Growers and livestock keepers need to dose liquid fertiliser or disinfectant into a water line where there is no electricity for a pump. They need a venturi injector suction kit: an injector that screws into the pipe, with a shut-off and setting valve, tubing, a flowmeter and a strainer for the tank. The user sets the dose by hand while reading the flow, and shuts the line after use. When suction stops, line water must not run back toward the tank.

The line carries clean water at about 20 °C. The tank is vented and holds fertiliser solution, hypochlorite or ammonia-based disinfectant, often with undissolved grains. The pipework alone carries the kit.

The maker is a plastics moulder with a small lathe shop. Its moulds have no unscrewing cores, and assembly is by hand.

| Item | Target or limit |
|---|---|
| Volume | 20,000 kits a year |
| Pipe connection | Two 1/2-14 NPT female fittings, ASME B1.20.1 |
| Inlet pressure | 1 to 7 bar |
| Pressure loss at which suction starts | 35% of inlet pressure at most, at 2 bar |
| Dose, as water | 20 to 140 L/h, scale in litres and US gallons |
| Reading error, with water | 5% at most |
| Backflow | None at 7 bar |
| Grains that must not jam it | 0.3 mm and larger |
| Reach, pipe to tank floor | 3 m at least |
| Tank opening | 50 mm |
| Hand force to set the valve | 10 N at most |
| Push at either end of valve travel | 25 N without damage |
| Dry mass | 250 g at most |

---

**What the line asks for**

There are two pressure zones. The injector sees up to 7 bar. The suction line should see only vacuum, which I take as up to 0.9 bar. The hardest case for flow is 140 L/h through 3 m of tube. The hardest case for control is 20 L/h, where the openings become small and grains matter.

**Making the vacuum**

The throat is 4 mm. With 2 bar at the inlet and atmospheric pressure in the throat, the jet runs at √(2 × 200,000 / 1,000) = 20 m/s, which is 900 L/h through 12.6 mm². A 3 mm throat would pass 510 L/h and have to carry 140 L/h of concentrate, 28% of its own flow instead of 15%.

The inlet cone includes 39.6° and the outlet cone 9.7°. Both are steep; a shallower outlet cone would win back more pressure. The bore steps from 4 to 5 mm behind the throat, and the 3.6 mm suction hole opens 0.5 mm after that step.

The body is PP, which stands up to the water and the concentrates. Its thinnest pressure wall is under the first port thread: a 17.85 mm root over a 14 mm bore leaves 1.9 mm. Hoop stress at 7 bar is 0.7 × 8.0 / 1.9 = 2.9 MPa, against the 7 MPa I allow for steady load.

**Keeping mains pressure out of the tubes**

A foot valve at the strainer would stop backflow, but leave the hose, meter and four tube joints at 7 bar. So the check valve sits in the injector's branch. An 8 mm glass ball rests on an EPDM washer under a light spring. The same washer seals the screwed cap, and a shoulder limits its squeeze to 0.4 mm of 2 mm.

The clamped washer should bulge and raise the ball by about 0.6 mm. The spring is then compressed 2.0 mm, and 2.0 × 0.073 N/mm over the 5.5 mm hole gives 6 kPa to open. Stepped ribs stop the ball after 2.4 mm, well before the spring is solid. The spring is Hastelloy C-276, because 0.3 mm wire has nothing to spare for corrosion.

**Setting 20 L/h with grains about**

At 0.9 bar, 20 L/h needs an opening of about 0.7 mm². A needle valve with a 4 mm seat would have a ring gap of 0.7 / (π × 4) = 0.056 mm, which grains that pass the strainer can block. A ball valve opens as a lens; between two plain 7.94 mm bores, the same area is about 0.4 mm wide. I take the ball valve and accept coarser setting: flow starts about 30° into the quarter turn.

The 16.5 mm PP ball sits between two HDPE seats. An O-ring behind each, squeezed 0.3 mm, presses it on the ball. This seals the valve and holds its setting by friction. I estimate 0.16 N m to turn it; at 27 mm from the stem that is 6 N.

A lug under the lever meets the ends of a notch in the body, so the torque of a hard push stays out of the stem. At 25 N the lug carries 25 × 31 / 6.6 = 117 N on 12 mm², or 10 MPa. The push also forces the lever sideways, toward the notch's open side, so the stem takes that side load.

**Reading the dose**

A ball in a tapered clear tube needs no power. The bore widens from 6.8 to 11.4 mm over an 86 mm stroke. A 6 mm alumina ball would sink at 736 mm/s in open water. Multiplied by the free area and a wall factor, this gives 7.7 mm² × 736 × 0.78 = 16 L/h at the bottom and 67 × 736 × 0.93 = 166 L/h at the top. A glass ball in the same bore would run out at 119 L/h.

Three rails guide the ball with 0.3 mm or more around it. The tube is rigid clear PVC, which bears hypochlorite and ammonia. Its wings carry ticks in litres and gallons. A figure 3 mm high stands on each, since bare ticks would have to be counted, and the units LPH and GPH stand at the foot.

**Hanging plumb and reaching the tank**

The meter reads correctly only when upright. A rigid stack under the injector would copy any tilt of the pipe, so a 101.6 mm flexible tube, with about 52 mm free between its barbs, joins injector and valve. The user then has to steady the valve while turning it.

The long hose is 3.14 m. Both tubes are TPE, 6.35 by 9.53 mm. The hose weighs about 40 mm² × 3,140 mm × 1.2 g/cm³ = 151 g, three fifths of the allowance, which speaks against a metal valve. Barbs with 7.8 mm crests stretch the bore by 23%, and a ratchet clamp holds each end. Three clamps are acetal. The lowest hangs in the tank, where hypochlorite would attack acetal, so it is PP.

At 3 m of lift the line may use 0.9 − 0.3 = 0.6 bar. With a 3 mm suction hole and 4 mm barb bores, 140 L/h would need an estimated 0.70 bar. At 3.6 mm the hole costs about 1.5 × 7.3 = 11 kPa instead of 23, and at 4.3 mm the four barbs cost about 4 × 3.6 = 14 kPa instead of 19. The line then needs 0.70 − 0.12 − 0.05 = 0.53 bar. Wider bores would thin the barbs further; the meter's has 0.8 mm left at its tip.

The strainer is 25.4 mm across. Its 0.25 mm openings are finer than the 0.3 mm gaps round float and check ball. The eight windows expose 890 mm²; at 37% open mesh that is 330 mm², ten times the hose bore. The screen is woven from the spring's C-276, at a higher price: hypochlorite attacks 0.16 mm stainless wire, and the screen can't be changed, since the cap is welded.

**Threads without unscrewing cores**

At 20,000 kits a year every rigid plastic piece is moulded. The seven male threads form in split moulds. The four female threads, in both caps and both valve ports, are cut on the lathe afterwards.

The valve has to open to take its ball. A screwed closure would add another cut thread, so the retainer is welded in ultrasonically; the ball and seats can't be replaced. The valve ball is moulded oversize and turned, which removes seam and sinks from the sealing surface. Washers are die-cut from sheet.

Barb cap, adapter and stem are PP with 30% glass, for stiffness under clamp, wrench and torque. The barb cap also carries a 1/4 NPT male thread that this kit leaves free.

**Bought parts**

Spring, glass ball, alumina ball, three O-rings, lever screw, screen sleeve and four clamps are bought.

**Order of assembly**

1. Load spring, check ball and washer into the branch; screw on the barb cap.
2. Put the first seat and its O-ring in the valve body. Bring the stem out through the boss from inside, then slide the ball over its tang.
3. Weld in the retainer with the second seat and its O-ring. Fit stem O-ring, lever and screw.
4. Drop float, float stop and washer into the meter; screw on its cap.
5. Slide the screen over the cage and weld on the strainer cap.
6. Tape the pipe threads and screw adapter and meter into the valve, 1.5 turns past hand tight.
7. Slide two open clamps on each tube, the white PP one at the strainer, push the tubes on their barbs, close the clamps, and test under vacuum.

**Check against the brief**

| Target | Verdict |
|---|---|
| 20,000 a year | Not shown: most pieces are moulded, die-cut, extruded or bought, but the small lathe shop has 80,000 threads to cut and 20,000 balls to turn a year; its hours and those of hand assembly are to be worked out |
| 1/2 NPT | Met: two male ports |
| 1 to 7 bar | Strength met, 2.9 MPa at 7 bar; suction at 1 bar to be tested |
| Suction at 35% loss | To be tested; estimated 27% at 2 bar |
| 20 to 140 L/h | To be tested. Scale spans it, 16 to 166 L/h by calculation. At 3 m of lift, 140 L/h needs an estimated 0.53 + 0.3 = 0.83 bar of the 0.9 bar; the dose there is to be measured, and the thin barbs tested under their clamps |
| Reading within 5% | To be tested; wall formulas differ by up to 10%, so the ticks and their figures are cut in the mould only after a water run |
| No backflow | To be tested |
| 0.3 mm grains | Met: openings 0.25 mm, end gap of the screen 0.2 mm |
| 3 m reach | Met: 3.5 m with the hose straight |
| 50 mm opening | Met: strainer and clamp together fit a 39 mm circle |
| 10 N to set | To be tested; estimated 6 N |
| 25 N at the stops | To be tested: 10 MPa on the lug, but the stem takes side load, and its bending is to be worked out before release |
| 250 g | To be weighed; estimated 243 g, close to the limit |
| Carried by the pipework alone | Met: the kit hangs from the injector's two ports; full of water it weighs about 3.7 N, which puts at most 3.7 × 148 / 4 / 164 mm³ = 0.8 MPa on the 12 mm waist, its ribs left out; even added to the 2.9, that is within the 7 MPa allowed |

**Weak spots**

- A dense concentrate won't reach the top of the scale.
- The lowest clamp is PP, which is softer than acetal; its grip is to be tested.
- The TPE needs a soak test in each concentrate before release, as do the screen and the lowest clamp.

design.py (build123d, millimetres) builds the pieces and their assembly, and ends with product, the parts list, where each made piece names the folder of its shop programs. Its other words: bodies: what moves as one, the first standing still; joins: how the copies of a body hold; joints: a tree, each at 0 in the pose drawn; holds_by: the pair that keeps a setting, or hand, or load; stops: copies that meet at the end of a range; springs: their two ends; order: each copy with the way it comes from, and how far; show: about six seconds of the product at work; stands: false if it is held, hung or bolted down; mounted: what a wall, door or bench holds; tube: a soft hose that may be pinched shut; yearly: how many are made in a year; spec: the ratings, loads, sizes and flows of such a product.

FILE: design.py
"""Venturi injector with its suction line: check valve, ball valve, flowmeter, hose and strainer."""
from collections import namedtuple
from math import asin, atan, cos, degrees, pi, radians, sqrt, tan

from build123d import *


DRAFT, PIN_DRAFT = 1.0, 0.6
SLOPE = tan(radians(DRAFT))
PLAY = 0.25
GRIT_GAP = 0.3  # round float and check ball, wider than the screen's openings

# 60 degree threads: pitch diameter at the male's tip, pitch, taper, and how far crest and root lie from the pitch line, in pitches
# The male ones are moulded; the four female ones, which unscrewing cores would form, are cut
Thread = namedtuple("Thread", "d pitch taper crest root")
PORT, PORT_D, PORT_TURNS = Thread(19.26, 1.814, 1 / 16, 0.36, 0.39), 21.34, 9  # 1/2-14 NPT, ASME B1.20.1
PIPE, PIPE_D, PIPE_TURNS = Thread(12.13, 1.411, 1 / 16, 0.36, 0.39), 13.72, 9  # 1/4-18 NPT, ASME B1.20.1
HAND_TIGHT, WRENCH_TURNS = 5.79, 1.5  # 1/4-18 NPT; the turns past hand tight wedge the two tapers, whose PTFE tape isn't drawn
SOCKET, SOCKET_TURNS, SOCKET_L = PIPE._replace(d=PIPE.d - WRENCH_TURNS * PIPE.pitch * PIPE.taper), (-1.75, 6.25), 12.5
NECK, NECK_TURNS = Thread(15.98, 1.5, 0, 0.26, 0.28), 6  # M17 x 1.5 - 6g under both caps
NUT, NUT_TURNS = NECK._replace(d=16.18), (0.25, 6.25)  # M17 x 1.5 - 6H
GROOVE_RIM = 0.41  # pitches; past every crest, and short of the sharp vee
NIPPLE_L, NIPPLE_IN, NIPPLE_BORE = 15.0, HAND_TIGHT + WRENCH_TURNS * PIPE.pitch, 7.5

TUBE_D, TUBE_BORE, SHORT_TUBE_L = 9.53, 6.35, 101.6
BARB_D, BARB_CREST, BARB_TIP, BARB_BORE, RIDGE_L = 7.0, 7.8, 6.2, 4.3, 4.0
CAP_BARB_L, ADAPTER_BARB_L, METER_BARB_L, STRAINER_BARB_L = 28.0, 22.0, 17.0, 22.0
COIL_R, COIL_GROWTH, COIL_PITCH, COIL_TURNS, COIL_DROP = 104.0, 1.2, 10.2, 4, 154.0
CLAMP_H, CLAMP_BAND, CLAMP_GRIP, CLAMP_TOOTH = 6.5, 1.8, 0.1, 1.5

# Injector; x runs with the water, from the branch
INLET_X, OUTLET_X, PORT_L = -61.5, 86.5, 19.0
COLLAR_AF, COLLAR_T = 25.4, 4.5
BARREL_D, WAIST_D, WAIST_X = 18.0, 12.0, (-11.0, -2.0, 38.0)
RIB_R, RIB_T = 10.0, 2.2
MOUTH_D, BORE_D, THROAT_D, MIXER_D, SUCTION_D = 14.0, 13.0, 4.0, 5.0, 3.6
NOZZLE_X, THROAT_X, STEP_X, DIFFUSER_X = -16.5, -4.0, -2.3, 45.0
CAP_DROP = 16.5
BRANCH_ROOT_D, BRANCH_SHOULDER = 11.0, 10.0
ARROW_X, ARROW_L, ARROW_HEAD, ARROW_W = 42.0, 18.0, 7.0, 3.5

# Caps, and the necks that they screw on
CAP_D, CAP_H, CAP_RIB_R, CAP_RIB_T = 21.0, 14.0, 12.5, 2.0
NECK_D, SHOULDER_D, SHOULDER_T = 16.0, 20.0, 1.6
CAP_POCKET, CAP_MOUTH_D, CAP_MOUTH_L, NOSE_D, NOSE_L = 11.7, 18.0, 1.8, 15.0, 1.5
WASHER_D, WASHER_T, WASHER_SQUEEZE = 15.0, 2.0, 0.4
SEAT_HOLE, METER_WASHER_HOLE, CAP_BORE = 5.5, 8.6, 5.1
NECK_IN = CAP_POCKET - WASHER_T + WASHER_SQUEEZE
BRANCH_L = CAP_DROP + NECK_IN

# Check valve; depths from the water's axis
# The clamped washer swells and raises the ball; spring and lift allow for that, and the washer is drawn flat
CHECK_BALL_D, CHECK_LIFT, CHAMBER_D, CHAMBER_ROOF, GUIDE_T = 8.0, 3.0, 10.6, 12.0, 1.0
SPRING_D, SPRING_WIRE, SPRING_COILS, SPRING_FREE, SPRING_SEAT, SPRING_POCKET = 4.8, 0.3, 12, 13.8, 7.5, 5.4
CHECK_DEPTH = CAP_DROP + CAP_POCKET - WASHER_T - sqrt(CHECK_BALL_D**2 - SEAT_HOLE**2) / 2
CHECK_STOP = CHECK_DEPTH - CHECK_LIFT - sqrt(CHECK_BALL_D**2 - SPRING_POCKET**2) / 2
SPRING_L = CHECK_DEPTH - sqrt(CHECK_BALL_D**2 - (SPRING_D - 2 * SPRING_WIRE) ** 2) / 2 - SPRING_SEAT

# Adapter and ball valve; the valve's sizes run from the middle of its ball
ADAPTER_AF, ADAPTER_D, ADAPTER_HEX = 14.3, 16.0, 5.0
VALVE_D, VALVE_HALF, VALVE_END, END_AF, END_D = 23.0, 17.0, 25.0, 19.0, 20.6
BOSS_ROOT_D, BOSS_D, BOSS_END = 17.5, 16.2, 18.0
ORIFICE, BALL_D, BALL_FLAT, BALL_LAND, SLOT_FLOOR = 7.94, 16.5, 7.1, 7.0, 5.0
ROOM_D, ROOM_HALF, SPIGOT_D, RETAINER_T = 17.2, 6.6, 19.4, 2.0
WELD_BITE, WELD_L, TRAP_W, TRAP_L = 0.35, 1.5, 0.8, 1.5
SEAT_D, SEAT_BACK, SEAT_LIP, SEAT_FLAT, SEAT_RING_BORE, SEAT_SQUEEZE = 13.6, 8.2, 0.8, 6.4, 10.0, 0.3
STEM_BORE, FLANGE_D, FLANGE_FACE, FLANGE_T, TANG_T, TANG_PLAY, TANG_GAP = 7.5, 9.2, 8.3, 1.0, 2.8, 0.1, 0.15
RING_BORE, RING_CORD, GLAND_D, GLAND_FLOOR = 7.0, 1.5, 9.55, 11.2
DRIVE_D, DRIVE_AF, DRIVE_START, STEM_END, DRIVE_GRIP, JOURNAL_D = 7.0, 5.0, 13.5, 20.0, 0.06, 10.0
SCREW_D, SCREW_L, SCREW_HEAD_D, SCREW_HEAD_H, SCREW_SEAT, PILOT_D = 2.2, 9.5, 4.2, 1.8, 23.0, 1.8
HUB_D, HUB_TIP_D, HUB_END, LEVER_L, BLADE_TIP = 12.5, 8.5, 30.0, 31.0, 26.5
BLADE_ROOT_T, BLADE_TIP_T = (9.0, 6.0), (3.8, 2.8)  # at its back and at its front
HUB_GAP = 0.4
BODY_TOP, RECESS_FLOOR = VALVE_HALF - RETAINER_T, SEAT_BACK + RING_CORD - SEAT_SQUEEZE
HUB_BACK = BOSS_END + HUB_GAP
LUG_H, LUG_ANGLE, TURN = 4.5, 50.0, 90.0
CRACK = TURN - 2 * degrees(asin(ORIFICE / BALL_D))  # where the ball's bore starts to pass the seats

# Flowmeter; depths from the top of its neck
METER_L, WING_TOP, WING_FOOT, WING_W, WING_T = 117.0, 14.0, 111.0, 28.0, 2.5
METER_WALL, FOOT_D, FOOT_TOP, PAD_H, PAD_OUT = 1.7, 13.5, 107.0, 8.0, 1.2
FLOAT_D, FLOAT_REST, FLOAT_STROKE, TAPER_LOW, TAPER_HIGH = 6.0, 102.0, 86.0, 6.8, 11.4
STOP_WALL, STOP_BAR, RAIL_T, RAILS = 1.2, 2.5, 1.0, 3
RAIL_TOP = FLOAT_REST - FLOAT_STROKE - FLOAT_D / 2
FLOAT_DENSITY, FLOAT_DRAG = 3.9, 0.42  # alumina; a sphere at Reynolds numbers of some thousands
SINK_SPEED = sqrt(4 / 3 * 9810 * FLOAT_D * (FLOAT_DENSITY - 1) / FLOAT_DRAG)  # mm/s in open water
TICK_L, TICK_W, TICK_DEPTH = 4.0, 0.7, 0.3
GALLON_TICKS, LITRE_TICKS = range(5, 41, 5), range(20, 141, 20)  # an hour
# Figures of up to seven straight strokes; width and height run between the middles of the strokes, and the lift from the tick
FIGURE_W, FIGURE_H, FIGURE_LINE, FIGURE_PITCH, FIGURE_LIFT = 1.1, 2.6, 0.4, 1.95, 2.3
STROKES = {"a": (0, 2), "b": (1, 1), "c": (1, -1), "d": (0, -2), "e": (-1, -1), "f": (-1, 1), "g": (0, 0)}  # in half widths and quarter heights
FIGURES = {"0": "abcdef", "1": "bc", "2": "abdeg", "3": "abcdg", "4": "bcfg", "5": "acdfg", "6": "acdefg", "8": "abcdefg",
           "G": "acdef", "H": "bcefg", "L": "def", "P": "abefg"}

# Strainer
STRAINER_D, STRAINER_H, RIM_H = 25.4, 43.0, 5.0
CAGE_D, CAGE_BORE, CAGE_WALL, CAGE_BITE, BAR_W, HOOP_H = 24.0, 20.0, 2.0, 0.15, 2.4, 3.0
SCREEN_PLAY = 0.2
SCREEN_T, SCREEN_OPENING, SCREEN_COLUMNS, SCREEN_ROWS = 0.3, 0.25, 120, 4

# Levels, from the water's axis down
AXIS_Z = 845.0
CAP_Z = AXIS_Z - CAP_DROP
TUBE_TOP_Z = CAP_Z - CAP_H - NIPPLE_L
ADAPTER_Z = TUBE_TOP_Z - SHORT_TUBE_L
VALVE_Z = ADAPTER_Z - ADAPTER_HEX - NIPPLE_L + NIPPLE_IN - VALVE_END
METER_CAP_Z = VALVE_Z - VALVE_END + NIPPLE_IN - NIPPLE_L - CAP_H
METER_Z = METER_CAP_Z + NECK_IN
HOSE_Z = METER_Z - METER_L
STRAINER_X, STRAINER_Y = -COIL_GROWTH * COIL_TURNS, COIL_PITCH * COIL_TURNS
CLAMP_Z = (TUBE_TOP_Z - 23.5, ADAPTER_Z + 7.5, HOSE_Z - 8.0, STRAINER_H + 7.0)

FRONT = Plane.XZ  # its normal points to -y, along the valve's stem
FLIP = Rot(180, 0, 0)
UPRIGHT = (Align.CENTER, Align.CENTER, Align.MIN)


def revolved(points, mode=Mode.ADD, axis=Axis.Z):
    """Revolves (radius, z) points about Z, or (x, radius) points about X, into the part being built."""
    with BuildLine(Plane.XZ, mode=Mode.PRIVATE) as outline:
        Polyline(*points, close=True)
    return revolve(Face(outline.wire()), axis, mode=mode)


def barb(root, length, way=1, ridges=2):
    """Outline of a hose barb, from its root to the axis at its tip."""
    points = [(BARB_CREST / 2, root)]
    for k in range(ridges, 0, -1):
        back = root + way * (length - k * RIDGE_L)
        points += [(BARB_D / 2, back), (BARB_CREST / 2, back)]
    return points + [(BARB_TIP / 2, root + way * length), (0, root + way * length)]


def thread_r(thread, z, rise):
    """A thread's radius at z from the male's tip, so many pitches outside its pitch line."""
    return (thread.d + z * thread.taper) / 2 + rise * thread.pitch


def groove(thread, first, last, way=-1):
    """A thread's groove from one turn to another, counted along +z from the male's tip; way is 1 for a female thread."""
    pitch, start, turns = thread.pitch, first * thread.pitch, round(last - first)
    helix = Edge.make_helix(pitch, turns * pitch, thread_r(thread, start, 0), (0, 0, start), angle=degrees(atan(thread.taper / 2)))
    corners = (thread.root, -1), (thread.root, 1), (-GROOVE_RIM, 1), (-GROOVE_RIM, -1)
    with BuildPart() as cut:
        with BuildSketch(Plane.XZ):
            Polygon(*[(thread_r(thread, start, way * h), start + side * pitch * (0.25 - h * tan(pi / 6))) for h, side in corners], align=None)
        sweep(path=Wire([helix.trim(k / turns, (k + 1) / turns) for k in range(turns)]), is_frenet=True)
    return Rot(0, 0, 360 * first - 90 * way) * cut.part  # a male groove ends on the line of its mould's pull


def pipe_end(thread, pipe_d, length):
    """Outline of a male NPT end over its crests, from the chamfer at its tip."""
    crest, chamfer_l = thread_r(thread, 0, thread.crest), thread.pitch
    return [(thread_r(thread, 0, -thread.root) - 0.2, 0), (thread_r(thread, chamfer_l, thread.crest), chamfer_l),
            (pipe_d / 2, (pipe_d - 2 * crest) / thread.taper), (pipe_d / 2, length)]


def nipple(root, way=1):
    """Outline of a male 1/4 NPT end, from its root to its chamfer."""
    return [(r, root + way * (NIPPLE_L - z)) for r, z in pipe_end(PIPE, PIPE_D, NIPPLE_L)[::-1]]


def neck(tip, way):
    """Outline of a cap's neck: nose, thread, and the shoulder that sets the washer's squeeze"""
    nose, crest, shoulder = NOSE_D / 2, thread_r(NECK, 0, NECK.crest), SHOULDER_D / 2
    points = [(0, 0), (nose, 0), (nose, NOSE_L), (crest, NOSE_L + 0.8), (crest, NECK_IN - 0.4), (crest + 0.4, NECK_IN),
              (shoulder, NECK_IN), (shoulder, NECK_IN + SHOULDER_T - 0.6), (NECK_D / 2, NECK_IN + SHOULDER_T)]
    return [(r, tip + way * z) for r, z in points]


def socket():
    """The room of the valve's upper port: seat recess, orifice, and the taper bore for its thread"""
    tip, floor, recess = VALVE_END - NIPPLE_IN, VALVE_END - SOCKET_L, (SEAT_D + PLAY) / 2
    with BuildPart() as room:
        revolved([(0, VALVE_END), (thread_r(SOCKET, NIPPLE_IN, SOCKET.root) + 0.2, VALVE_END), (thread_r(SOCKET, NIPPLE_IN - 1, -SOCKET.crest), VALVE_END - 1),
                  (thread_r(SOCKET, floor - tip, -SOCKET.crest), floor), (ORIFICE / 2 + 0.05, floor), (ORIFICE / 2, RECESS_FLOOR), (recess, RECESS_FLOOR),
                  (recess, ROOM_HALF + 0.5), (recess + 0.5, ROOM_HALF), (0, ROOM_HALF)])
    return room.part


def flow(height):
    """Litres of water an hour that hold the float at this height: its drag, with Newton's wall factor, equals its weight in water."""
    bore = TAPER_LOW + (TAPER_HIGH - TAPER_LOW) * height / FLOAT_STROKE
    rail = (bore - FLOAT_D) / 2 - GRIT_GAP - PLAY * height / FLOAT_STROKE
    gap = pi / 4 * (bore**2 - FLOAT_D**2) - RAILS * RAIL_T * rail
    return gap * SINK_SPEED * sqrt(1 - (FLOAT_D / bore) ** 2 / 2) * 3600 / 1e6


def float_height(litres):
    return min((k / 10 for k in range(int(10 * FLOAT_STROKE))), key=lambda height: abs(flow(height) - litres))


def strokes(texts, kinds):
    """Middles of the strokes of these kinds, for texts centred on their x and z."""
    return [(x + (k - (len(text) - 1) / 2) * FIGURE_PITCH + STROKES[s][0] * FIGURE_W / 2, z + STROKES[s][1] * FIGURE_H / 4)
            for text, x, z in texts for k, sign in enumerate(text) for s in FIGURES[sign] if s in kinds]


NOZZLE = [(INLET_X, 0), (INLET_X, MOUTH_D / 2), (NOZZLE_X, BORE_D / 2), (THROAT_X, THROAT_D / 2), (STEP_X, THROAT_D / 2), (STEP_X, 0)]
DIFFUSER = [(STEP_X, 0), (STEP_X, MIXER_D / 2), (DIFFUSER_X, BORE_D / 2), (OUTLET_X, MOUTH_D / 2), (OUTLET_X, 0)]


def collar():
    """A wrench collar along X, with its drafted back toward +x."""
    corner, flat = COLLAR_AF / 2 / cos(pi / 6), COLLAR_AF / 2
    half = [(corner, 0), (corner / 2, flat - corner / 2 * SLOPE), (0, flat), (-corner / 2, flat - corner / 2 * SLOPE)]
    with BuildPart() as hexagon:
        with BuildSketch(Plane.YZ):
            Polygon(*half, *[(-u, -v) for u, v in half], align=None)
        extrude(amount=COLLAR_T + 1)
        revolved([(0, 0), (0, flat - 0.4), (1, corner + 0.2), (COLLAR_T - 0.3, corner + 0.2), (COLLAR_T + 0.5, BARREL_D / 2 - 1), (COLLAR_T + 0.5, 0)],
                 Mode.INTERSECT, Axis.X)
    return hexagon.part


def make_injector():
    left, right = INLET_X + PORT_L, OUTLET_X - PORT_L
    port = [(0, 0), *pipe_end(PORT, PORT_D, PORT_L + 1), (BARREL_D / 2, PORT_L + 1)]
    with BuildPart() as injector:
        revolved([*[(INLET_X + x, r) for r, x in port], (WAIST_X[0], BARREL_D / 2), (WAIST_X[1], WAIST_D / 2), (WAIST_X[2], BARREL_D / 2),
                  *[(OUTLET_X - x, r) for r, x in port[::-1]]], axis=Axis.X)
        with Locations(Pos(left, 0), Pos(right, 0) * Rot(0, 0, 180)):
            add(collar())
        # Four ribs bridge the waist
        with BuildSketch(Plane.YZ.offset(left + 1)):
            with PolarLocations(0, 4):
                Polygon((0, -RIB_T / 2 - 0.3), (RIB_R, -RIB_T / 2 + 0.1), (RIB_R, RIB_T / 2 - 0.1), (0, RIB_T / 2 + 0.3), align=None)
        extrude(amount=right - left - 2)
        # Flow arrow on the back
        with BuildSketch(FRONT.offset(-BARREL_D / 2 + 1.5)), Locations((ARROW_X, 0)):
            barb_x = ARROW_L - ARROW_HEAD
            Polygon((0, -ARROW_W / 2), (barb_x, -ARROW_W / 2), (barb_x, -ARROW_HEAD / 2), (ARROW_L, 0), (barb_x, ARROW_HEAD / 2),
                    (barb_x, ARROW_W / 2), (0, ARROW_W / 2), align=None)
        extrude(amount=BARREL_D / 2 - RIB_R - 2)
        revolved([*neck(-BRANCH_L, 1), (NECK_D / 2, -BRANCH_SHOULDER), (BRANCH_ROOT_D / 2, -5), (BRANCH_ROOT_D / 2, 0), (0, 0)])
        # Nozzle, throat and diffuser
        revolved(NOZZLE, Mode.SUBTRACT, Axis.X)
        revolved(DIFFUSER, Mode.SUBTRACT, Axis.X)
        # Check chamber; its stepped ribs guide ball and spring and stop the ball
        with BuildPart(mode=Mode.SUBTRACT):
            revolved([(0, -BRANCH_L), (CHAMBER_D / 2, -BRANCH_L), (CHAMBER_D / 2 - 0.15, -CHAMBER_ROOF), (0, -SPRING_SEAT + 1.5)])
            with BuildSketch(Plane.XY.offset(-BRANCH_L)):
                with PolarLocations(0, 2, 45, 180):
                    Rectangle(NECK_D, GUIDE_T)
            extrude(amount=BRANCH_L, taper=-PIN_DRAFT, mode=Mode.SUBTRACT)
            guide = CHECK_BALL_D / 2 + GRIT_GAP
            revolved([(0, -BRANCH_L), (guide + 0.08, -BRANCH_L), (guide, -CHECK_STOP), (SPRING_POCKET / 2, -CHECK_STOP),
                      (SPRING_POCKET / 2 - 0.1, -SPRING_SEAT), (SUCTION_D / 2 + 0.07, -SPRING_SEAT), (SUCTION_D / 2, 0), (0, 0)])
        with Locations(Pos(INLET_X, 0) * Rot(0, 90, 0), Pos(OUTLET_X, 0) * Rot(0, -90, 0)):
            add(groove(PORT, -1, PORT_TURNS), mode=Mode.SUBTRACT)
        add(Pos(0, 0, -BRANCH_L) * groove(NECK, 0, NECK_TURNS), mode=Mode.SUBTRACT)
    return injector.part


def cap(end, threaded):
    """A ribbed cap with its mouth on z = 0 and a 1/4 NPT nipple; end closes the outline."""
    core = thread_r(NUT, 0, -NUT.crest)
    with BuildPart() as blank:
        revolved([(0, 0), (CAP_D / 2, 0), (CAP_D / 2 - CAP_H * SLOPE, CAP_H - 0.8), *nipple(CAP_H), *end])
        with BuildSketch():
            with PolarLocations(0, 2, 0, 180):
                Rectangle(2 * CAP_RIB_R, CAP_RIB_T)
        extrude(amount=CAP_H - 1.2, taper=PIN_DRAFT)
        revolved([(0, 0), (CAP_MOUTH_D / 2, 0), (CAP_MOUTH_D / 2 - 0.4, CAP_MOUTH_L), (core + 0.09, CAP_MOUTH_L + 0.6), (core, CAP_POCKET), (0, CAP_POCKET)],
                 Mode.SUBTRACT)
        add(Pos(0, 0, CAP_H + NIPPLE_L) * FLIP * groove(PIPE, -1, PIPE_TURNS), mode=Mode.SUBTRACT)
        if threaded:
            add(Pos(0, 0, NECK_IN) * FLIP * groove(NUT, *NUT_TURNS, 1), mode=Mode.SUBTRACT)
    return blank.part


def make_barb_cap(threaded=True):
    root = CAP_H + NIPPLE_L
    with BuildPart() as barb_cap:
        add(cap(barb(root, CAP_BARB_L, ridges=1), threaded))
        revolved([(0, CAP_POCKET), (CAP_BORE / 2, CAP_POCKET), (BARB_BORE / 2, root + CAP_BARB_L), (0, root + CAP_BARB_L)], Mode.SUBTRACT)
    return barb_cap.part


def make_meter_cap(threaded=True):
    top = CAP_H + NIPPLE_L
    with BuildPart() as meter_cap:
        add(cap([(0, top)], threaded))
        revolved([(0, CAP_POCKET), (NIPPLE_BORE / 2 - 0.2, CAP_POCKET), (NIPPLE_BORE / 2, top), (0, top)], Mode.SUBTRACT)
    return meter_cap.part


def make_float_stop():
    """A sleeve between the meter's rails and its washer; the bar across its foot catches the float."""
    outer, height = TAPER_HIGH / 2 - 0.5, RAIL_TOP - 0.1
    with BuildPart() as stop:
        revolved([(outer - STOP_WALL, 0), (outer, 0), (outer + 0.12, height), (outer - STOP_WALL + 0.12, height)])
        Box(2 * outer - STOP_WALL, STOP_WALL, STOP_BAR, align=UPRIGHT)
    return stop.part


def ring(outer, inner, height):
    with BuildPart() as piece:
        with BuildSketch():
            Circle(outer / 2)
            Circle(inner / 2, mode=Mode.SUBTRACT)
        extrude(amount=height)
    return piece.part


def make_seat_washer():
    return ring(WASHER_D, SEAT_HOLE, WASHER_T)


def make_meter_washer():
    return ring(WASHER_D, METER_WASHER_HOLE, WASHER_T)


def make_check_spring():
    return ring(SPRING_D, SPRING_D - 2 * SPRING_WIRE, SPRING_L)


def make_short_tube():
    return ring(TUBE_D, TUBE_BORE, SHORT_TUBE_L)

def make_adapter():
    foot = -ADAPTER_HEX - NIPPLE_L
    with BuildPart() as adapter:
        with BuildSketch():
            RegularPolygon(ADAPTER_AF / 2, 6, major_radius=False)
        extrude(amount=-ADAPTER_HEX)
        revolved([(0, 0), (TUBE_D / 2, 0), (ADAPTER_D / 2, -0.7), (ADAPTER_D / 2, 0.4 - ADAPTER_HEX),
                  (PIPE_D / 2, -ADAPTER_HEX), (0, -ADAPTER_HEX)], Mode.INTERSECT)
        revolved([(0, 0), *barb(0, ADAPTER_BARB_L)])
        revolved([(0, -ADAPTER_HEX), *nipple(-ADAPTER_HEX, -1), (0, foot)])
        revolved([(0, foot), (NIPPLE_BORE / 2, foot), (NIPPLE_BORE / 2 - 0.2, -ADAPTER_HEX), (BARB_BORE / 2 + 0.2, -1),
                  (BARB_BORE / 2, ADAPTER_BARB_L), (0, ADAPTER_BARB_L)], Mode.SUBTRACT)
        add(Pos(0, 0, foot) * groove(PIPE, -1, PIPE_TURNS), mode=Mode.SUBTRACT)
    return adapter.part


def valve_end(way):
    """The hexagon at one end of the valve."""
    with BuildPart() as end:
        with BuildSketch(Plane.XY.offset(way * VALVE_HALF)):
            RegularPolygon(END_AF / 2, 6, major_radius=False, rotation=30)
        extrude(amount=way * (VALVE_END - VALVE_HALF), taper=DRAFT)
        revolved([(0, way * VALVE_HALF), (END_D / 2, way * VALVE_HALF), (END_D / 2 - 0.15, way * (VALVE_END - 1)),
                  (END_AF / 2 - 0.5, way * VALVE_END), (0, way * VALVE_END)], Mode.INTERSECT)
    return end.part

def sector(radius, angle):
    """A wedge about the stem that starts at the lug's upper side, for the lug and its notch."""
    with BuildSketch() as shape:
        Circle(radius)
        Polygon((0, 0), *[Vector(-4 * radius, 0).rotate(Axis.Z, a - LUG_ANGLE / 2) for a in (0, angle / 2, angle)], align=None, mode=Mode.INTERSECT)
    return shape.sketch


def stem_way():
    """The stepped bore for the stem, its O-ring and the lever's journal"""
    journal = (JOURNAL_D + PLAY) / 2
    with BuildPart() as way:
        revolved([(0, FLANGE_FACE), (STEM_BORE / 2, FLANGE_FACE), (STEM_BORE / 2 + 0.04, GLAND_FLOOR), (GLAND_D / 2, GLAND_FLOOR),
                  (GLAND_D / 2 + 0.02, DRIVE_START - 0.4), (journal, DRIVE_START), (journal + 0.05, BOSS_END), (0, BOSS_END)])
    return FRONT * way.part


def make_valve_body(threaded=True):
    with BuildPart() as body:
        with Locations((0, 0, -VALVE_HALF)):
            Cylinder(VALVE_D / 2, VALVE_HALF + BODY_TOP, align=UPRIGHT)
        add(valve_end(-1))
        with Locations(FRONT):
            Cone(BOSS_ROOT_D / 2, BOSS_D / 2, BOSS_END, align=UPRIGHT)
        # Ball chamber, the bore for the retainer with its flash trap, and the flat-floored way for the stem's flange
        step, trap = ROOM_HALF - PLAY, SPIGOT_D / 2 + TRAP_W
        revolved([(0, -ROOM_HALF), (ROOM_D / 2, -ROOM_HALF), (ROOM_D / 2 + 0.12, step), (SPIGOT_D / 2 - 0.07, step), (SPIGOT_D / 2, BODY_TOP - TRAP_L),
                  (trap, BODY_TOP - TRAP_L), (trap, BODY_TOP), (0, BODY_TOP)], Mode.SUBTRACT)
        with BuildSketch(Plane.XY.offset(-ROOM_HALF)):
            Rectangle(FLANGE_D + 0.4, FLANGE_FACE, align=(Align.CENTER, Align.MAX))
        extrude(amount=2 * ROOM_HALF, mode=Mode.SUBTRACT)
        add(FLIP * socket(), mode=Mode.SUBTRACT)
        add(stem_way(), mode=Mode.SUBTRACT)
        # The notch whose ends stop the lever
        with BuildSketch(FRONT.offset(BOSS_END)):
            add(sector(BOSS_D, TURN + LUG_ANGLE))
        extrude(amount=-LUG_H, taper=PIN_DRAFT, mode=Mode.SUBTRACT)
        if threaded:
            add(FLIP * Pos(0, 0, VALVE_END - NIPPLE_IN) * groove(SOCKET, *SOCKET_TURNS, 1), mode=Mode.SUBTRACT)
    return body.part


def make_valve_retainer(threaded=True):
    with BuildPart() as retainer:
        add(valve_end(1))
        # The welder's horn bears on the flange, which stops on the body; the band just under it melts into the bore
        band, foot = SPIGOT_D / 2 + WELD_BITE, BODY_TOP - TRAP_L - WELD_L
        revolved([(0, ROOM_HALF), (SPIGOT_D / 2 - 0.6, ROOM_HALF), (SPIGOT_D / 2 - 0.15, ROOM_HALF + 0.6), (SPIGOT_D / 2 - 0.08, foot - 0.4), (band, foot),
                  (band, BODY_TOP), (VALVE_D / 2, BODY_TOP), (VALVE_D / 2, VALVE_HALF), (0, VALVE_HALF)])
        add(socket(), mode=Mode.SUBTRACT)
        if threaded:
            add(Pos(0, 0, VALVE_END - NIPPLE_IN) * groove(SOCKET, *SOCKET_TURNS, 1), mode=Mode.SUBTRACT)
    return retainer.part


def ball_ways():
    """The ball's bore, and the slot for the stem's tang"""
    mouth = ORIFICE / 2 + BALL_D * tan(radians(PIN_DRAFT))
    with BuildPart() as ways:
        revolved([(-BALL_D, 0), (-BALL_D, mouth), (0, ORIFICE / 2), (BALL_D, mouth), (BALL_D, 0)], axis=Axis.X)
        with BuildSketch(FRONT.offset(SLOT_FLOOR)):
            Rectangle(TANG_T + TANG_PLAY, BALL_D)
        extrude(amount=BALL_D / 2)
    return ways.part


def make_valve_ball():
    with BuildPart() as ball:
        Sphere(BALL_D / 2, rotation=(0, 90, 0))
        Box(2 * BALL_LAND, 2 * BALL_FLAT, 2 * BALL_D, mode=Mode.INTERSECT)
        add(ball_ways(), mode=Mode.SUBTRACT)
    return ball.part


def make_valve_seat():
    """A polyethylene cup; the O-ring round its lip seals its back and presses it on the ball."""
    lip, top = SEAT_RING_BORE / 2, SEAT_BACK + SEAT_LIP
    with BuildPart() as seat:
        revolved([(ORIFICE / 2, ROOM_HALF), (SEAT_D / 2, ROOM_HALF), (SEAT_D / 2, SEAT_BACK), (lip, SEAT_BACK), (lip, top), (ORIFICE / 2, top)])
        Sphere(BALL_D / 2, mode=Mode.SUBTRACT)
        # A flat on the rim keeps the gate's scar off the recess
        split(bisect_by=Plane.YZ.offset(SEAT_FLAT), keep=Keep.BOTTOM)
    return seat.part


def drive(play=0.0, grip=0.0):
    """The stem's end with its two flats."""
    with BuildSketch() as shape:
        Circle((DRIVE_D + play) / 2)
        Rectangle(2 * DRIVE_D, DRIVE_AF - grip, mode=Mode.INTERSECT)
    return shape.sketch


def make_valve_stem():
    back, shaft, shoulder = FLANGE_FACE - FLANGE_T, (STEM_BORE - PLAY) / 2, DRIVE_START - PLAY
    pilot_end = SCREW_SEAT - SCREW_L - 2
    with BuildPart() as stem:
        revolved([(0, back), (FLANGE_D / 2, back), (FLANGE_D / 2, FLANGE_FACE), (shaft + 0.03, FLANGE_FACE), (shaft - 0.03, shoulder), (0, shoulder)])
        with BuildSketch(Plane.XY.offset(back)):
            Circle(FLANGE_D / 2)
            Rectangle(TANG_T, FLANGE_D + 1, mode=Mode.INTERSECT)
        extrude(amount=SLOT_FLOOR + TANG_GAP - back)
        with BuildSketch(Plane.XY.offset(shoulder)):
            add(drive())
        extrude(amount=STEM_END - shoulder, taper=PIN_DRAFT)
        chamfer(stem.edges().group_by(Axis.Z)[-1], 0.3)
        revolved([(0, STEM_END), (PILOT_D / 2 + 0.04, STEM_END), (PILOT_D / 2 - 0.04, pilot_end), (0, pilot_end)], Mode.SUBTRACT)
    return stem.part


def blade_core():
    """The pocket that evens the blade's walls, open toward the valve"""
    with BuildPart() as pocket:
        with BuildSketch(Plane.XY.offset(HUB_BACK)):
            Polygon((-BOSS_D / 2 - 0.1, -1.5), (-BOSS_D / 2 - 0.1, 1.5), (-21, 0.7), (-21, -0.7), align=None)
        extrude(amount=BLADE_TIP - 1.5 - HUB_BACK, taper=DRAFT)
    return pocket.part


def make_lever():
    with BuildPart() as lever:
        # Blade: it thins toward its tip and its front, and is trimmed to its outline
        for x, (back, front) in ((0, BLADE_ROOT_T), (-LEVER_L, BLADE_TIP_T)):
            with BuildSketch(Plane.YZ.offset(x)):
                Polygon((-back / 2, HUB_BACK), (back / 2, HUB_BACK), (front / 2, HUB_END), (-front / 2, HUB_END), align=None)
        loft(ruled=True)
        with BuildSketch(Plane.XZ) as blade:
            Polygon((0, HUB_BACK), (0, HUB_END - 0.3), (0.15 - LEVER_L, BLADE_TIP), (-LEVER_L, HUB_BACK), align=None)
            fillet(blade.vertices().sort_by(Axis.X)[1], 1.5)
        extrude(amount=HUB_D, both=True, mode=Mode.INTERSECT)
        add(blade_core(), mode=Mode.SUBTRACT)
        revolved([(0, DRIVE_START), (JOURNAL_D / 2 - 0.4, DRIVE_START), (JOURNAL_D / 2 - 0.05, DRIVE_START + 0.6), (JOURNAL_D / 2, HUB_BACK),
                  (HUB_D / 2, HUB_BACK), (HUB_D / 2 - 0.3, HUB_BACK + 5), (HUB_TIP_D / 2, HUB_END - 0.8), (HUB_TIP_D / 2 - 0.8, HUB_END), (0, HUB_END)])
        # Stop lug
        with BuildSketch(Plane.XY.offset(HUB_BACK)):
            add(sector(BOSS_D / 2, LUG_ANGLE))
        extrude(amount=-LUG_H, taper=PIN_DRAFT)
        # Socket, which grips the stem's flats without play and is drawn onto its end, and the screw's well
        with BuildSketch(Plane.XY.offset(DRIVE_START)):
            add(drive(PLAY / 2, DRIVE_GRIP))
        extrude(amount=STEM_END - DRIVE_START, taper=PIN_DRAFT, mode=Mode.SUBTRACT)
        hole, well = SCREW_D / 2 + 0.15, SCREW_HEAD_D / 2 + PLAY
        revolved([(0, STEM_END), (hole, STEM_END), (hole, SCREW_SEAT), (well, SCREW_SEAT), (well + 0.1, HUB_END), (0, HUB_END)], Mode.SUBTRACT)
    return lever.part


def make_lever_screw():
    with BuildPart() as screw:
        revolved([(0, -SCREW_L), (0.2, -SCREW_L), (SCREW_D / 2, 1.8 - SCREW_L), (SCREW_D / 2, 0), (SCREW_HEAD_D / 2, 0), (SCREW_HEAD_D / 2, 1.05),
                  (1.4, SCREW_HEAD_H), (0, SCREW_HEAD_H)])
    return screw.part


def make_meter_body():
    high, tip = FLOAT_REST - FLOAT_STROKE, -METER_L - METER_BARB_L
    with BuildPart() as meter:
        revolved([*neck(0, -1), (TAPER_HIGH / 2 + METER_WALL, -high), (TAPER_LOW / 2 + METER_WALL, -FLOAT_REST),
                  (TAPER_LOW / 2 + METER_WALL, -FOOT_TOP + 2), (FOOT_D / 2, -FOOT_TOP), (FOOT_D / 2, -METER_L + 0.6), (FOOT_D / 2 - 0.6, -METER_L),
                  *barb(-METER_L, METER_BARB_L, -1)])
        # Scale wings, with the gate pad on the left one
        with BuildSketch(FRONT):
            with Locations((0, -(WING_TOP + WING_FOOT) / 2)):
                RectangleRounded(WING_W, WING_FOOT - WING_TOP, 1)
                with Locations((-WING_W / 2, 0)):
                    Rectangle(2 * PAD_OUT, PAD_H)
        extrude(amount=WING_T / 2, both=True)
        with BuildSketch(FRONT.offset(WING_T / 2)):
            x = WING_W / 2 - 1 - TICK_L / 2
            marks = [(str(g), 1, float_height(3.785 * g) - FLOAT_REST) for g in GALLON_TICKS]
            marks += [(str(q), -1, float_height(q) - FLOAT_REST) for q in LITRE_TICKS]
            with Locations(*[(side * x, z) for _, side, z in marks]):
                Rectangle(TICK_L, TICK_W)
            # Each figure stands on its tick, and the units at the foot
            middle = WING_W / 2 - 1 - FIGURE_PITCH - (FIGURE_W + FIGURE_LINE) / 2
            texts = [(text, side * middle, z + FIGURE_LIFT) for text, side, z in marks]
            texts += [("GPH", middle, -FOOT_TOP), ("LPH", -middle, -FOOT_TOP)]
            with Locations(*strokes(texts, "adg")):
                Rectangle(FIGURE_W + FIGURE_LINE, FIGURE_LINE)
            with Locations(*strokes(texts, "bcef")):
                Rectangle(FIGURE_LINE, FIGURE_H / 2 + FIGURE_LINE)
        extrude(amount=-TICK_DEPTH, mode=Mode.SUBTRACT)
        # Tapered bore; its rails guide the float, and their steps carry it at rest
        floor, ledge, guide = -METER_L + 3, -FLOAT_REST - sqrt(FLOAT_D**2 - BARB_BORE**2) / 2, FLOAT_D / 2 + GRIT_GAP
        with BuildPart(mode=Mode.SUBTRACT):
            revolved([(0, 0), (TAPER_HIGH / 2 + 0.14, 0), (TAPER_HIGH / 2, -high), (TAPER_LOW / 2, -FLOAT_REST), (TAPER_LOW / 2 - 0.11, floor), (0, floor)])
            with BuildSketch(Plane.XY.offset(-RAIL_TOP)):
                with PolarLocations(FOOT_D / 4, RAILS, 90):
                    Rectangle(FOOT_D / 2, RAIL_T)
            extrude(amount=floor + RAIL_TOP, mode=Mode.SUBTRACT)
            revolved([(0, -RAIL_TOP), (guide + PLAY, -RAIL_TOP), (guide, ledge), (BARB_BORE / 2, ledge), (BARB_BORE / 2 - 0.05, floor),
                      (BARB_BORE / 2 + 0.13, tip), (0, tip)])
        add(FLIP * groove(NECK, 0, NECK_TURNS), mode=Mode.SUBTRACT)
    return meter.part


CAGE_ROOF, CAGE_TIP = STRAINER_H - CAGE_WALL - 0.5, STRAINER_H + STRAINER_BARB_L
CAGE_ROOM = [(0, RIM_H), (CAGE_BORE / 2, RIM_H), (CAGE_BORE / 2 - 0.35, CAGE_ROOF), (BARB_BORE / 2 + 0.22, CAGE_ROOF),
             (BARB_BORE / 2, CAGE_TIP), (0, CAGE_TIP)]


def make_strainer_cage():
    rim = STRAINER_H - RIM_H
    with BuildPart() as cage:
        revolved([(0, RIM_H), (CAGE_D / 2, RIM_H), (CAGE_D / 2, rim), (STRAINER_D / 2, rim), (STRAINER_D / 2, STRAINER_H - 0.8),
                  (TUBE_D / 2, STRAINER_H), *barb(STRAINER_H, STRAINER_BARB_L)])
        revolved(CAGE_ROOM, Mode.SUBTRACT)
        # Eight windows between four bars and three hoops
        width, height = CAGE_BORE / 2 - 0.8 - BAR_W / 2, (rim - RIM_H - 3 * HOOP_H) / 2
        with BuildSketch(FRONT):
            with Locations((0, STRAINER_H / 2)), GridLocations(width + BAR_W, height + HOOP_H, 2, 2):
                Rectangle(width, height)
        extrude(amount=STRAINER_D / 2, both=True, taper=-DRAFT, mode=Mode.SUBTRACT)
    return cage.part


def make_strainer_cap():
    """The band at the foot of its spigot melts into the cage"""
    top, inner, band = RIM_H + HOOP_H - 0.5, CAGE_BORE / 2 - 1.5, CAGE_BORE / 2 + CAGE_BITE
    with BuildPart() as foot:
        revolved([(0, 0), (STRAINER_D / 2 - 0.6, 0), (STRAINER_D / 2 - 0.1, 0.5), (STRAINER_D / 2, RIM_H), (band, RIM_H), (band, RIM_H + 1.2),
                  (CAGE_BORE / 2 - 0.08, RIM_H + 1.6), (CAGE_BORE / 2 - 0.1, top - 0.4), (CAGE_BORE / 2 - 0.5, top), (inner + 0.1, top),
                  (inner, CAGE_WALL + 0.5), (0, CAGE_WALL + 0.5)])
    return foot.part


def make_screen():
    """Woven wire; its openings are drawn as rows of slots"""
    height, bore = STRAINER_H - 2 * RIM_H - SCREEN_PLAY, CAGE_D + SCREEN_PLAY
    row = (height - 2 * HOOP_H) / SCREEN_ROWS
    with BuildPart() as screen:
        add(ring(bore + 2 * SCREEN_T, bore, height))
        with Locations(*[(0, 0, HOOP_H + row * (k + 0.5)) for k in range(SCREEN_ROWS)]), PolarLocations(CAGE_D / 2, SCREEN_COLUMNS):
            Box(2, SCREEN_OPENING, row - SCREEN_OPENING, mode=Mode.SUBTRACT)
    return screen.part


def coil_sides():
    """Where the hose runs plumb, at the left and right of each turn; each turn is a little wider than the one before."""
    return [Vector(2 * COIL_R + COIL_GROWTH * k / 2 if k % 2 else -COIL_GROWTH * k / 2, COIL_PITCH * k / 2, -COIL_DROP) for k in range(2 * COIL_TURNS + 1)]


def make_hose():
    sides = coil_sides()
    with BuildPart() as hose:
        with BuildLine():
            Line((0, 0, 0), sides[0])
            for k in range(2 * COIL_TURNS):
                TangentArc(sides[k], sides[k + 1], tangent=(0, 0, 1 if k % 2 else -1))
            Line(sides[-1], (STRAINER_X, STRAINER_Y, STRAINER_H - HOSE_Z))
        with BuildSketch():
            Circle(TUBE_D / 2)
            Circle(TUBE_BORE / 2, mode=Mode.SUBTRACT)
        sweep()
    return hose.part


def make_clamp():
    """Pinching the two pads drives the toothed tongue into the jaw and closes the band."""
    inner, crest, root = TUBE_D / 2 - CLAMP_GRIP, -12.4, -11.6
    teeth = lambda x, y: [p for k in range(6) for p in ((x + k * CLAMP_TOOTH, root + y), (x + (k + 1) * CLAMP_TOOTH, crest + y))]
    with BuildPart() as clamp:
        with BuildSketch():
            Circle(inner + CLAMP_BAND)
            Polygon((-4, -1), (-13.5, -9.5), (-16.5, -9), (-17, -12.5), (-13, -14.2), (-2, -14.8), (3, -14), *teeth(-7, -0.1)[::-1],
                    (-7, -12.6), (-12, -12), (-8, -9.6), (-0.6, -9.6), (-0.6, -7.8), (-7.5, -7.8), (-3, -4), align=None)
            Polygon((4, -1), (3, -4), (10, -8), (10, -9.8), (-7, -9.8), *teeth(-6.95, 0), (2.05, root), (13, root), (15.5, -10), (16, -5.5), (13, -5.5),
                    (12.5, -7), align=None)
            Circle(inner, mode=Mode.SUBTRACT)
            Rectangle(1.2, inner + CLAMP_BAND + 0.5, align=(Align.CENTER, Align.MAX), mode=Mode.SUBTRACT)
        extrude(amount=CLAMP_H)
    return clamp.part

if __name__ == "__main__":
    valve, strainer = Location((0, 0, VALVE_Z)), Location((STRAINER_X, STRAINER_Y, 0))
    spindle = valve * Location(FRONT)
    seat, clamp = make_valve_seat(), make_clamp()
    seat_ring, ring_place = Torus((SEAT_RING_BORE + RING_CORD) / 2, RING_CORD / 2), Location((0, 0, (SEAT_BACK + RECESS_FLOOR) / 2))
    assembly = Compound(children=[
        Location((0, 0, AXIS_Z)) * make_injector(),  # Injector-1
        Location((0, 0, AXIS_Z - SPRING_SEAT - SPRING_L)) * make_check_spring(),  # Check spring-1
        Location((0, 0, AXIS_Z - CHECK_DEPTH)) * Sphere(CHECK_BALL_D / 2),  # Check ball-1
        Location((0, 0, CAP_Z - CAP_POCKET)) * make_seat_washer(),  # Seat washer-1
        Location((0, 0, CAP_Z)) * FLIP * make_barb_cap(),  # Barb cap-1
        Location((0, 0, ADAPTER_Z)) * make_short_tube(),  # Short tube-1
        Location((0, 0, ADAPTER_Z)) * make_adapter(),  # Adapter-1
        valve * make_valve_body(),  # Valve body-1
        valve * make_valve_retainer(),  # Valve retainer-1
        valve * make_valve_ball(),  # Valve ball-1
        valve * FLIP * seat,  # Valve seat-1
        valve * seat,  # Valve seat-2
        valve * FLIP * ring_place * seat_ring,  # Seat O-ring-1
        valve * ring_place * seat_ring,  # Seat O-ring-2
        spindle * make_valve_stem(),  # Valve stem-1
        spindle * Location((0, 0, GLAND_FLOOR + RING_CORD / 2)) * Torus((RING_BORE + RING_CORD) / 2, RING_CORD / 2),  # Stem O-ring-1
        spindle * make_lever(),  # Lever-1
        spindle * Location((0, 0, SCREW_SEAT)) * make_lever_screw(),  # Lever screw-1
        Location((0, 0, METER_CAP_Z)) * make_meter_cap(),  # Meter cap-1
        Location((0, 0, METER_CAP_Z + CAP_POCKET - WASHER_T)) * make_meter_washer(),  # Meter washer-1
        Location((0, 0, METER_Z)) * make_meter_body(),  # Meter body-1
        Location((0, 0, METER_Z - RAIL_TOP)) * make_float_stop(),  # Float stop-1
        Location((0, 0, METER_Z - FLOAT_REST)) * Sphere(FLOAT_D / 2),  # Float-1
        Location((0, 0, HOSE_Z)) * make_hose(),  # Hose-1
        strainer * make_strainer_cage(),  # Strainer cage-1
        strainer * Location((0, 0, RIM_H)) * make_screen(),  # Screen-1
        strainer * make_strainer_cap(),  # Strainer cap-1
        *[Location((0, 0, z)) * clamp for z in CLAMP_Z[:3]],  # Clamp
        strainer * Location((0, 0, CLAMP_Z[3])) * clamp,  # Tank clamp-1
    ])


def screwed(name, way, travel, thread):
    """The step that screws a piece home along the suction line."""
    return {"put": [name], "from": way, "travel": travel, "lead": thread.pitch, "at": [0, 0, VALVE_Z]}


UP, DOWN, OUT = [0, 0, 1], [0, 0, -1], [0, -1, 0]

product = {
    "name": "Venturi injector suction kit",
    "yearly": 20000,

    "pieces": {
        "Injector": {"folder": "injector", "material": "PP", "finish": "black plastic"},
        "Check spring": {"bought": f"Hastelloy C-276 compression spring {SPRING_D} x {SPRING_WIRE}, free length {SPRING_FREE}, {SPRING_COILS} coils, 0.073 N/mm",
                         "material": "nickel alloy", "finish": "stainless steel", "grams": 0.12},
        "Check ball": {"bought": "glass ball 8", "material": "glass", "finish": "clear", "grams": 0.67},
        "Seat washer": {"folder": "seat_washer", "material": "rubber EPDM", "finish": "black rubber"},
        "Barb cap": {"folder": "barb_cap", "material": "PP-GF30", "finish": "black plastic"},
        "Short tube": {"folder": "short_tube", "material": "TPE", "finish": "clear", "tube": TUBE_D},
        "Adapter": {"folder": "adapter", "material": "PP-GF30", "finish": "black plastic"},
        "Valve body": {"folder": "valve_body", "material": "PP", "finish": "white plastic"},
        "Valve retainer": {"folder": "valve_retainer", "material": "PP", "finish": "white plastic"},
        "Valve ball": {"folder": "valve_ball", "material": "PP", "finish": "white plastic"},
        "Valve seat": {"folder": "valve_seat", "material": "HDPE", "finish": "white plastic"},
        "Seat O-ring": {"bought": "ORING 10x1.5", "material": "rubber EPDM"},
        "Valve stem": {"folder": "valve_stem", "material": "PP-GF30", "finish": "white plastic"},
        "Stem O-ring": {"bought": "ORING 7x1.5", "material": "rubber EPDM"},
        "Lever": {"folder": "lever", "material": "PP", "finish": "white plastic"},
        "Lever screw": {"bought": "TAPPING 2.2x9.5", "material": "stainless steel 316", "finish": "stainless steel"},
        "Meter cap": {"folder": "meter_cap", "material": "PP", "finish": "black plastic"},
        "Meter washer": {"folder": "meter_washer", "material": "rubber EPDM", "finish": "black rubber"},
        "Meter body": {"folder": "meter_body", "material": "PVC", "finish": "clear"},  # rigid; it bears hypochlorite and ammonia
        "Float stop": {"folder": "float_stop", "material": "PP", "finish": "white plastic"},
        "Float": {"bought": "black alumina ball 6", "material": "ceramic", "finish": "black ceramic", "grams": 0.44},
        "Hose": {"folder": "hose", "material": "TPE", "finish": "clear", "tube": TUBE_D},
        "Strainer cage": {"folder": "strainer_cage", "material": "PP", "finish": "white plastic"},
        "Screen": {"bought": "Hastelloy C-276 wire screen sleeve 24.8 x 32.8, 0.25 mm openings, 0.16 mm wire", "material": "nickel alloy", "finish": "stainless steel", "grams": 3.3},
        "Strainer cap": {"folder": "strainer_cap", "material": "PP", "finish": "white plastic"},
        "Clamp": {"bought": "ratchet hose clip for 3/8 in tube", "material": "acetal (POM)", "finish": "black plastic", "grams": 2},
        "Tank clamp": {"bought": "PP ratchet hose clip for 3/8 in tube", "material": "PP", "finish": "white plastic", "grams": 1.3},  # hypochlorite attacks acetal
    },
    "bodies": {"line": [], "plug": ["Valve ball-1", "Valve stem-1", "Lever-1", "Lever screw-1"], "check ball": ["Check ball-1"], "float": ["Float-1"]},
    "joins": [
        # Ultrasonic shear welds; their bands are drawn as they are before they melt
        ["Valve retainer-1", "Valve body-1", "weld"], ["Strainer cap-1", "Strainer cage-1", "weld"],
        ["Lever-1", "Valve stem-1", "press"],
        # The tubes are pushed over barbs by hand and stretch; they are drawn at their free size
        ["Short tube-1", "Barb cap-1", "press"], ["Short tube-1", "Adapter-1", "press"],
        ["Hose-1", "Meter body-1", "press"], ["Hose-1", "Strainer cage-1", "press"],
        ["Clamp-1", "Short tube-1", "clamp"], ["Clamp-2", "Short tube-1", "clamp"],
        ["Clamp-3", "Hose-1", "clamp"], ["Tank clamp-1", "Hose-1", "clamp"],
    ],
    "joints": [
        {"name": "valve", "type": "hinge", "on": "line", "moves": "plug", "at": [0, 0, VALVE_Z], "axis": OUT, "range": [0, TURN],
         "holds_by": ["Valve seat-1", "Valve ball-1"]},  # both seats grip the ball alike
        {"name": "check", "type": "slide", "on": "line", "moves": "check ball", "at": [0, 0, AXIS_Z - CHECK_DEPTH], "axis": UP,
         "range": [0, CHECK_LIFT], "holds_by": "load"},
        {"name": "float", "type": "slide", "on": "line", "moves": "float", "at": [0, 0, METER_Z - FLOAT_REST], "axis": UP,
         "range": [0, FLOAT_STROKE], "holds_by": "load"},
    ],
    "stops": [
        {"joint": "valve", "at": 0, "between": ["Lever-1", "Valve body-1"]},
        {"joint": "valve", "at": TURN, "between": ["Lever-1", "Valve body-1"]},
        {"joint": "check", "at": 0, "between": ["Check ball-1", "Seat washer-1"]},
        {"joint": "check", "at": CHECK_LIFT, "between": ["Check ball-1", "Injector-1"]},
        {"joint": "float", "at": 0, "between": ["Float-1", "Meter body-1"]},
        {"joint": "float", "at": FLOAT_STROKE, "between": ["Float-1", "Float stop-1"]},
    ],
    "springs": [{"copy": "Check spring-1", "from": ["line", [0, 0, AXIS_Z - SPRING_SEAT]], "to": ["check ball", [0, 0, AXIS_Z - SPRING_SEAT - SPRING_L]]}],
    "order": [
        {"put": ["Injector-1"]},
        {"put": ["Check spring-1"], "from": DOWN, "travel": 30},
        {"put": ["Check ball-1"], "from": DOWN, "travel": 20},
        {"put": ["Seat washer-1"], "from": DOWN, "travel": 10},
        screwed("Barb cap-1", DOWN, 12, NECK),
        {"group": "meter", "steps": [
            {"put": ["Meter body-1"]},
            {"put": ["Float-1"], "from": UP, "travel": 110},
            {"put": ["Float stop-1"], "from": UP, "travel": 20},
            {"put": ["Meter washer-1"], "from": UP, "travel": 10},
            screwed("Meter cap-1", UP, 12, NECK)]},
        {"group": "short line", "steps": [
            {"put": ["Short tube-1"]},
            # All four clamps go on open, and are pinched shut once the tubes are on their barbs
            {"put": ["Clamp-1"], "from": UP, "travel": 35},
            {"put": ["Clamp-2"], "from": DOWN, "travel": 25}]},
        # All O-rings go in with silicone grease, which also keeps the upper seat in its recess
        {"group": "retainer", "steps": [
            {"put": ["Valve retainer-1"]},
            {"put": ["Seat O-ring-2"], "from": DOWN, "travel": 10},
            {"put": ["Valve seat-2"], "from": DOWN, "travel": 10}]},
        {"group": "valve", "steps": [
            {"put": ["Valve body-1"]},
            {"put": ["Seat O-ring-1"], "from": UP, "travel": 30},
            {"put": ["Valve seat-1"], "from": UP, "travel": 30},
            {"put": ["Valve stem-1"], "path": [[0, STEM_END - FLANGE_FACE + 0.2, 0], [0, 0, 30]]},
            {"put": ["Valve ball-1"], "from": UP, "travel": 30},
            {"put": ["@retainer"], "from": UP, "travel": 20},
            {"put": ["Stem O-ring-1"], "from": OUT, "travel": 15},
            {"put": ["Lever-1"], "from": OUT, "travel": 15},
            {"put": ["Lever screw-1"], "from": OUT, "travel": 20},
            screwed("Adapter-1", UP, 10, PIPE),
            screwed("@meter", DOWN, 10, PIPE)]},
        {"group": "strainer", "steps": [
            {"put": ["Strainer cage-1"]},
            {"put": ["Screen-1"], "from": DOWN, "travel": 40},
            {"put": ["Strainer cap-1"], "from": DOWN, "travel": 10}]},
        {"group": "long line", "steps": [
            {"put": ["Hose-1"]},
            {"put": ["Clamp-3"], "from": UP, "travel": 15},
            {"put": ["Tank clamp-1"], "from": DOWN, "travel": 20},
            {"put": ["@strainer"], "from": DOWN, "travel": 30}]},
        {"put": ["@short line"], "from": DOWN, "travel": 35},
        {"put": ["@valve"], "from": DOWN, "travel": 30},
        {"put": ["@long line"], "from": DOWN, "travel": 25},
    ],
    "show": [
        {"move": {"valve": CRACK}, "seconds": 0.6},
        {"move": {"valve": TURN, "check": CHECK_LIFT, "float": float_height(150)}, "seconds": 1.8},
        {"move": {"valve": CRACK + 8, "float": float_height(60)}, "seconds": 2},
        {"move": {"valve": CRACK, "check": 0, "float": 0}, "seconds": 1},
        {"move": {"valve": 0}, "seconds": 0.6},
    ],
    "stands": False,
    "mounted": ["Injector-1"],
    "spec": {
        "mates": [["Injector-1", "1/2 NPT"]],
        "loads": [{"in": "Injector-1", "bar": 7}, {"joint": "valve", "newtons": 25}],
        "flows": [
            {"of": "water", "bar": 7, "in": [INLET_X + 3, 0, AXIS_Z], "out": [OUTLET_X - 3, 0, AXIS_Z], "bore": 3.5},
            # The suction line carries a fertiliser or disinfectant solution, under a vacuum of up to 0.9 bar
            {"of": "water", "bar": 1, "in": [STRAINER_X, STRAINER_Y, STRAINER_H / 2], "out": [OUTLET_X - 3, 0, AXIS_Z],
             "open": {"valve": TURN, "check": CHECK_LIFT, "float": FLOAT_STROKE / 2}, "shut": {"valve": 0, "check": CHECK_LIFT, "float": FLOAT_STROKE / 2}},
        ],
    },
}
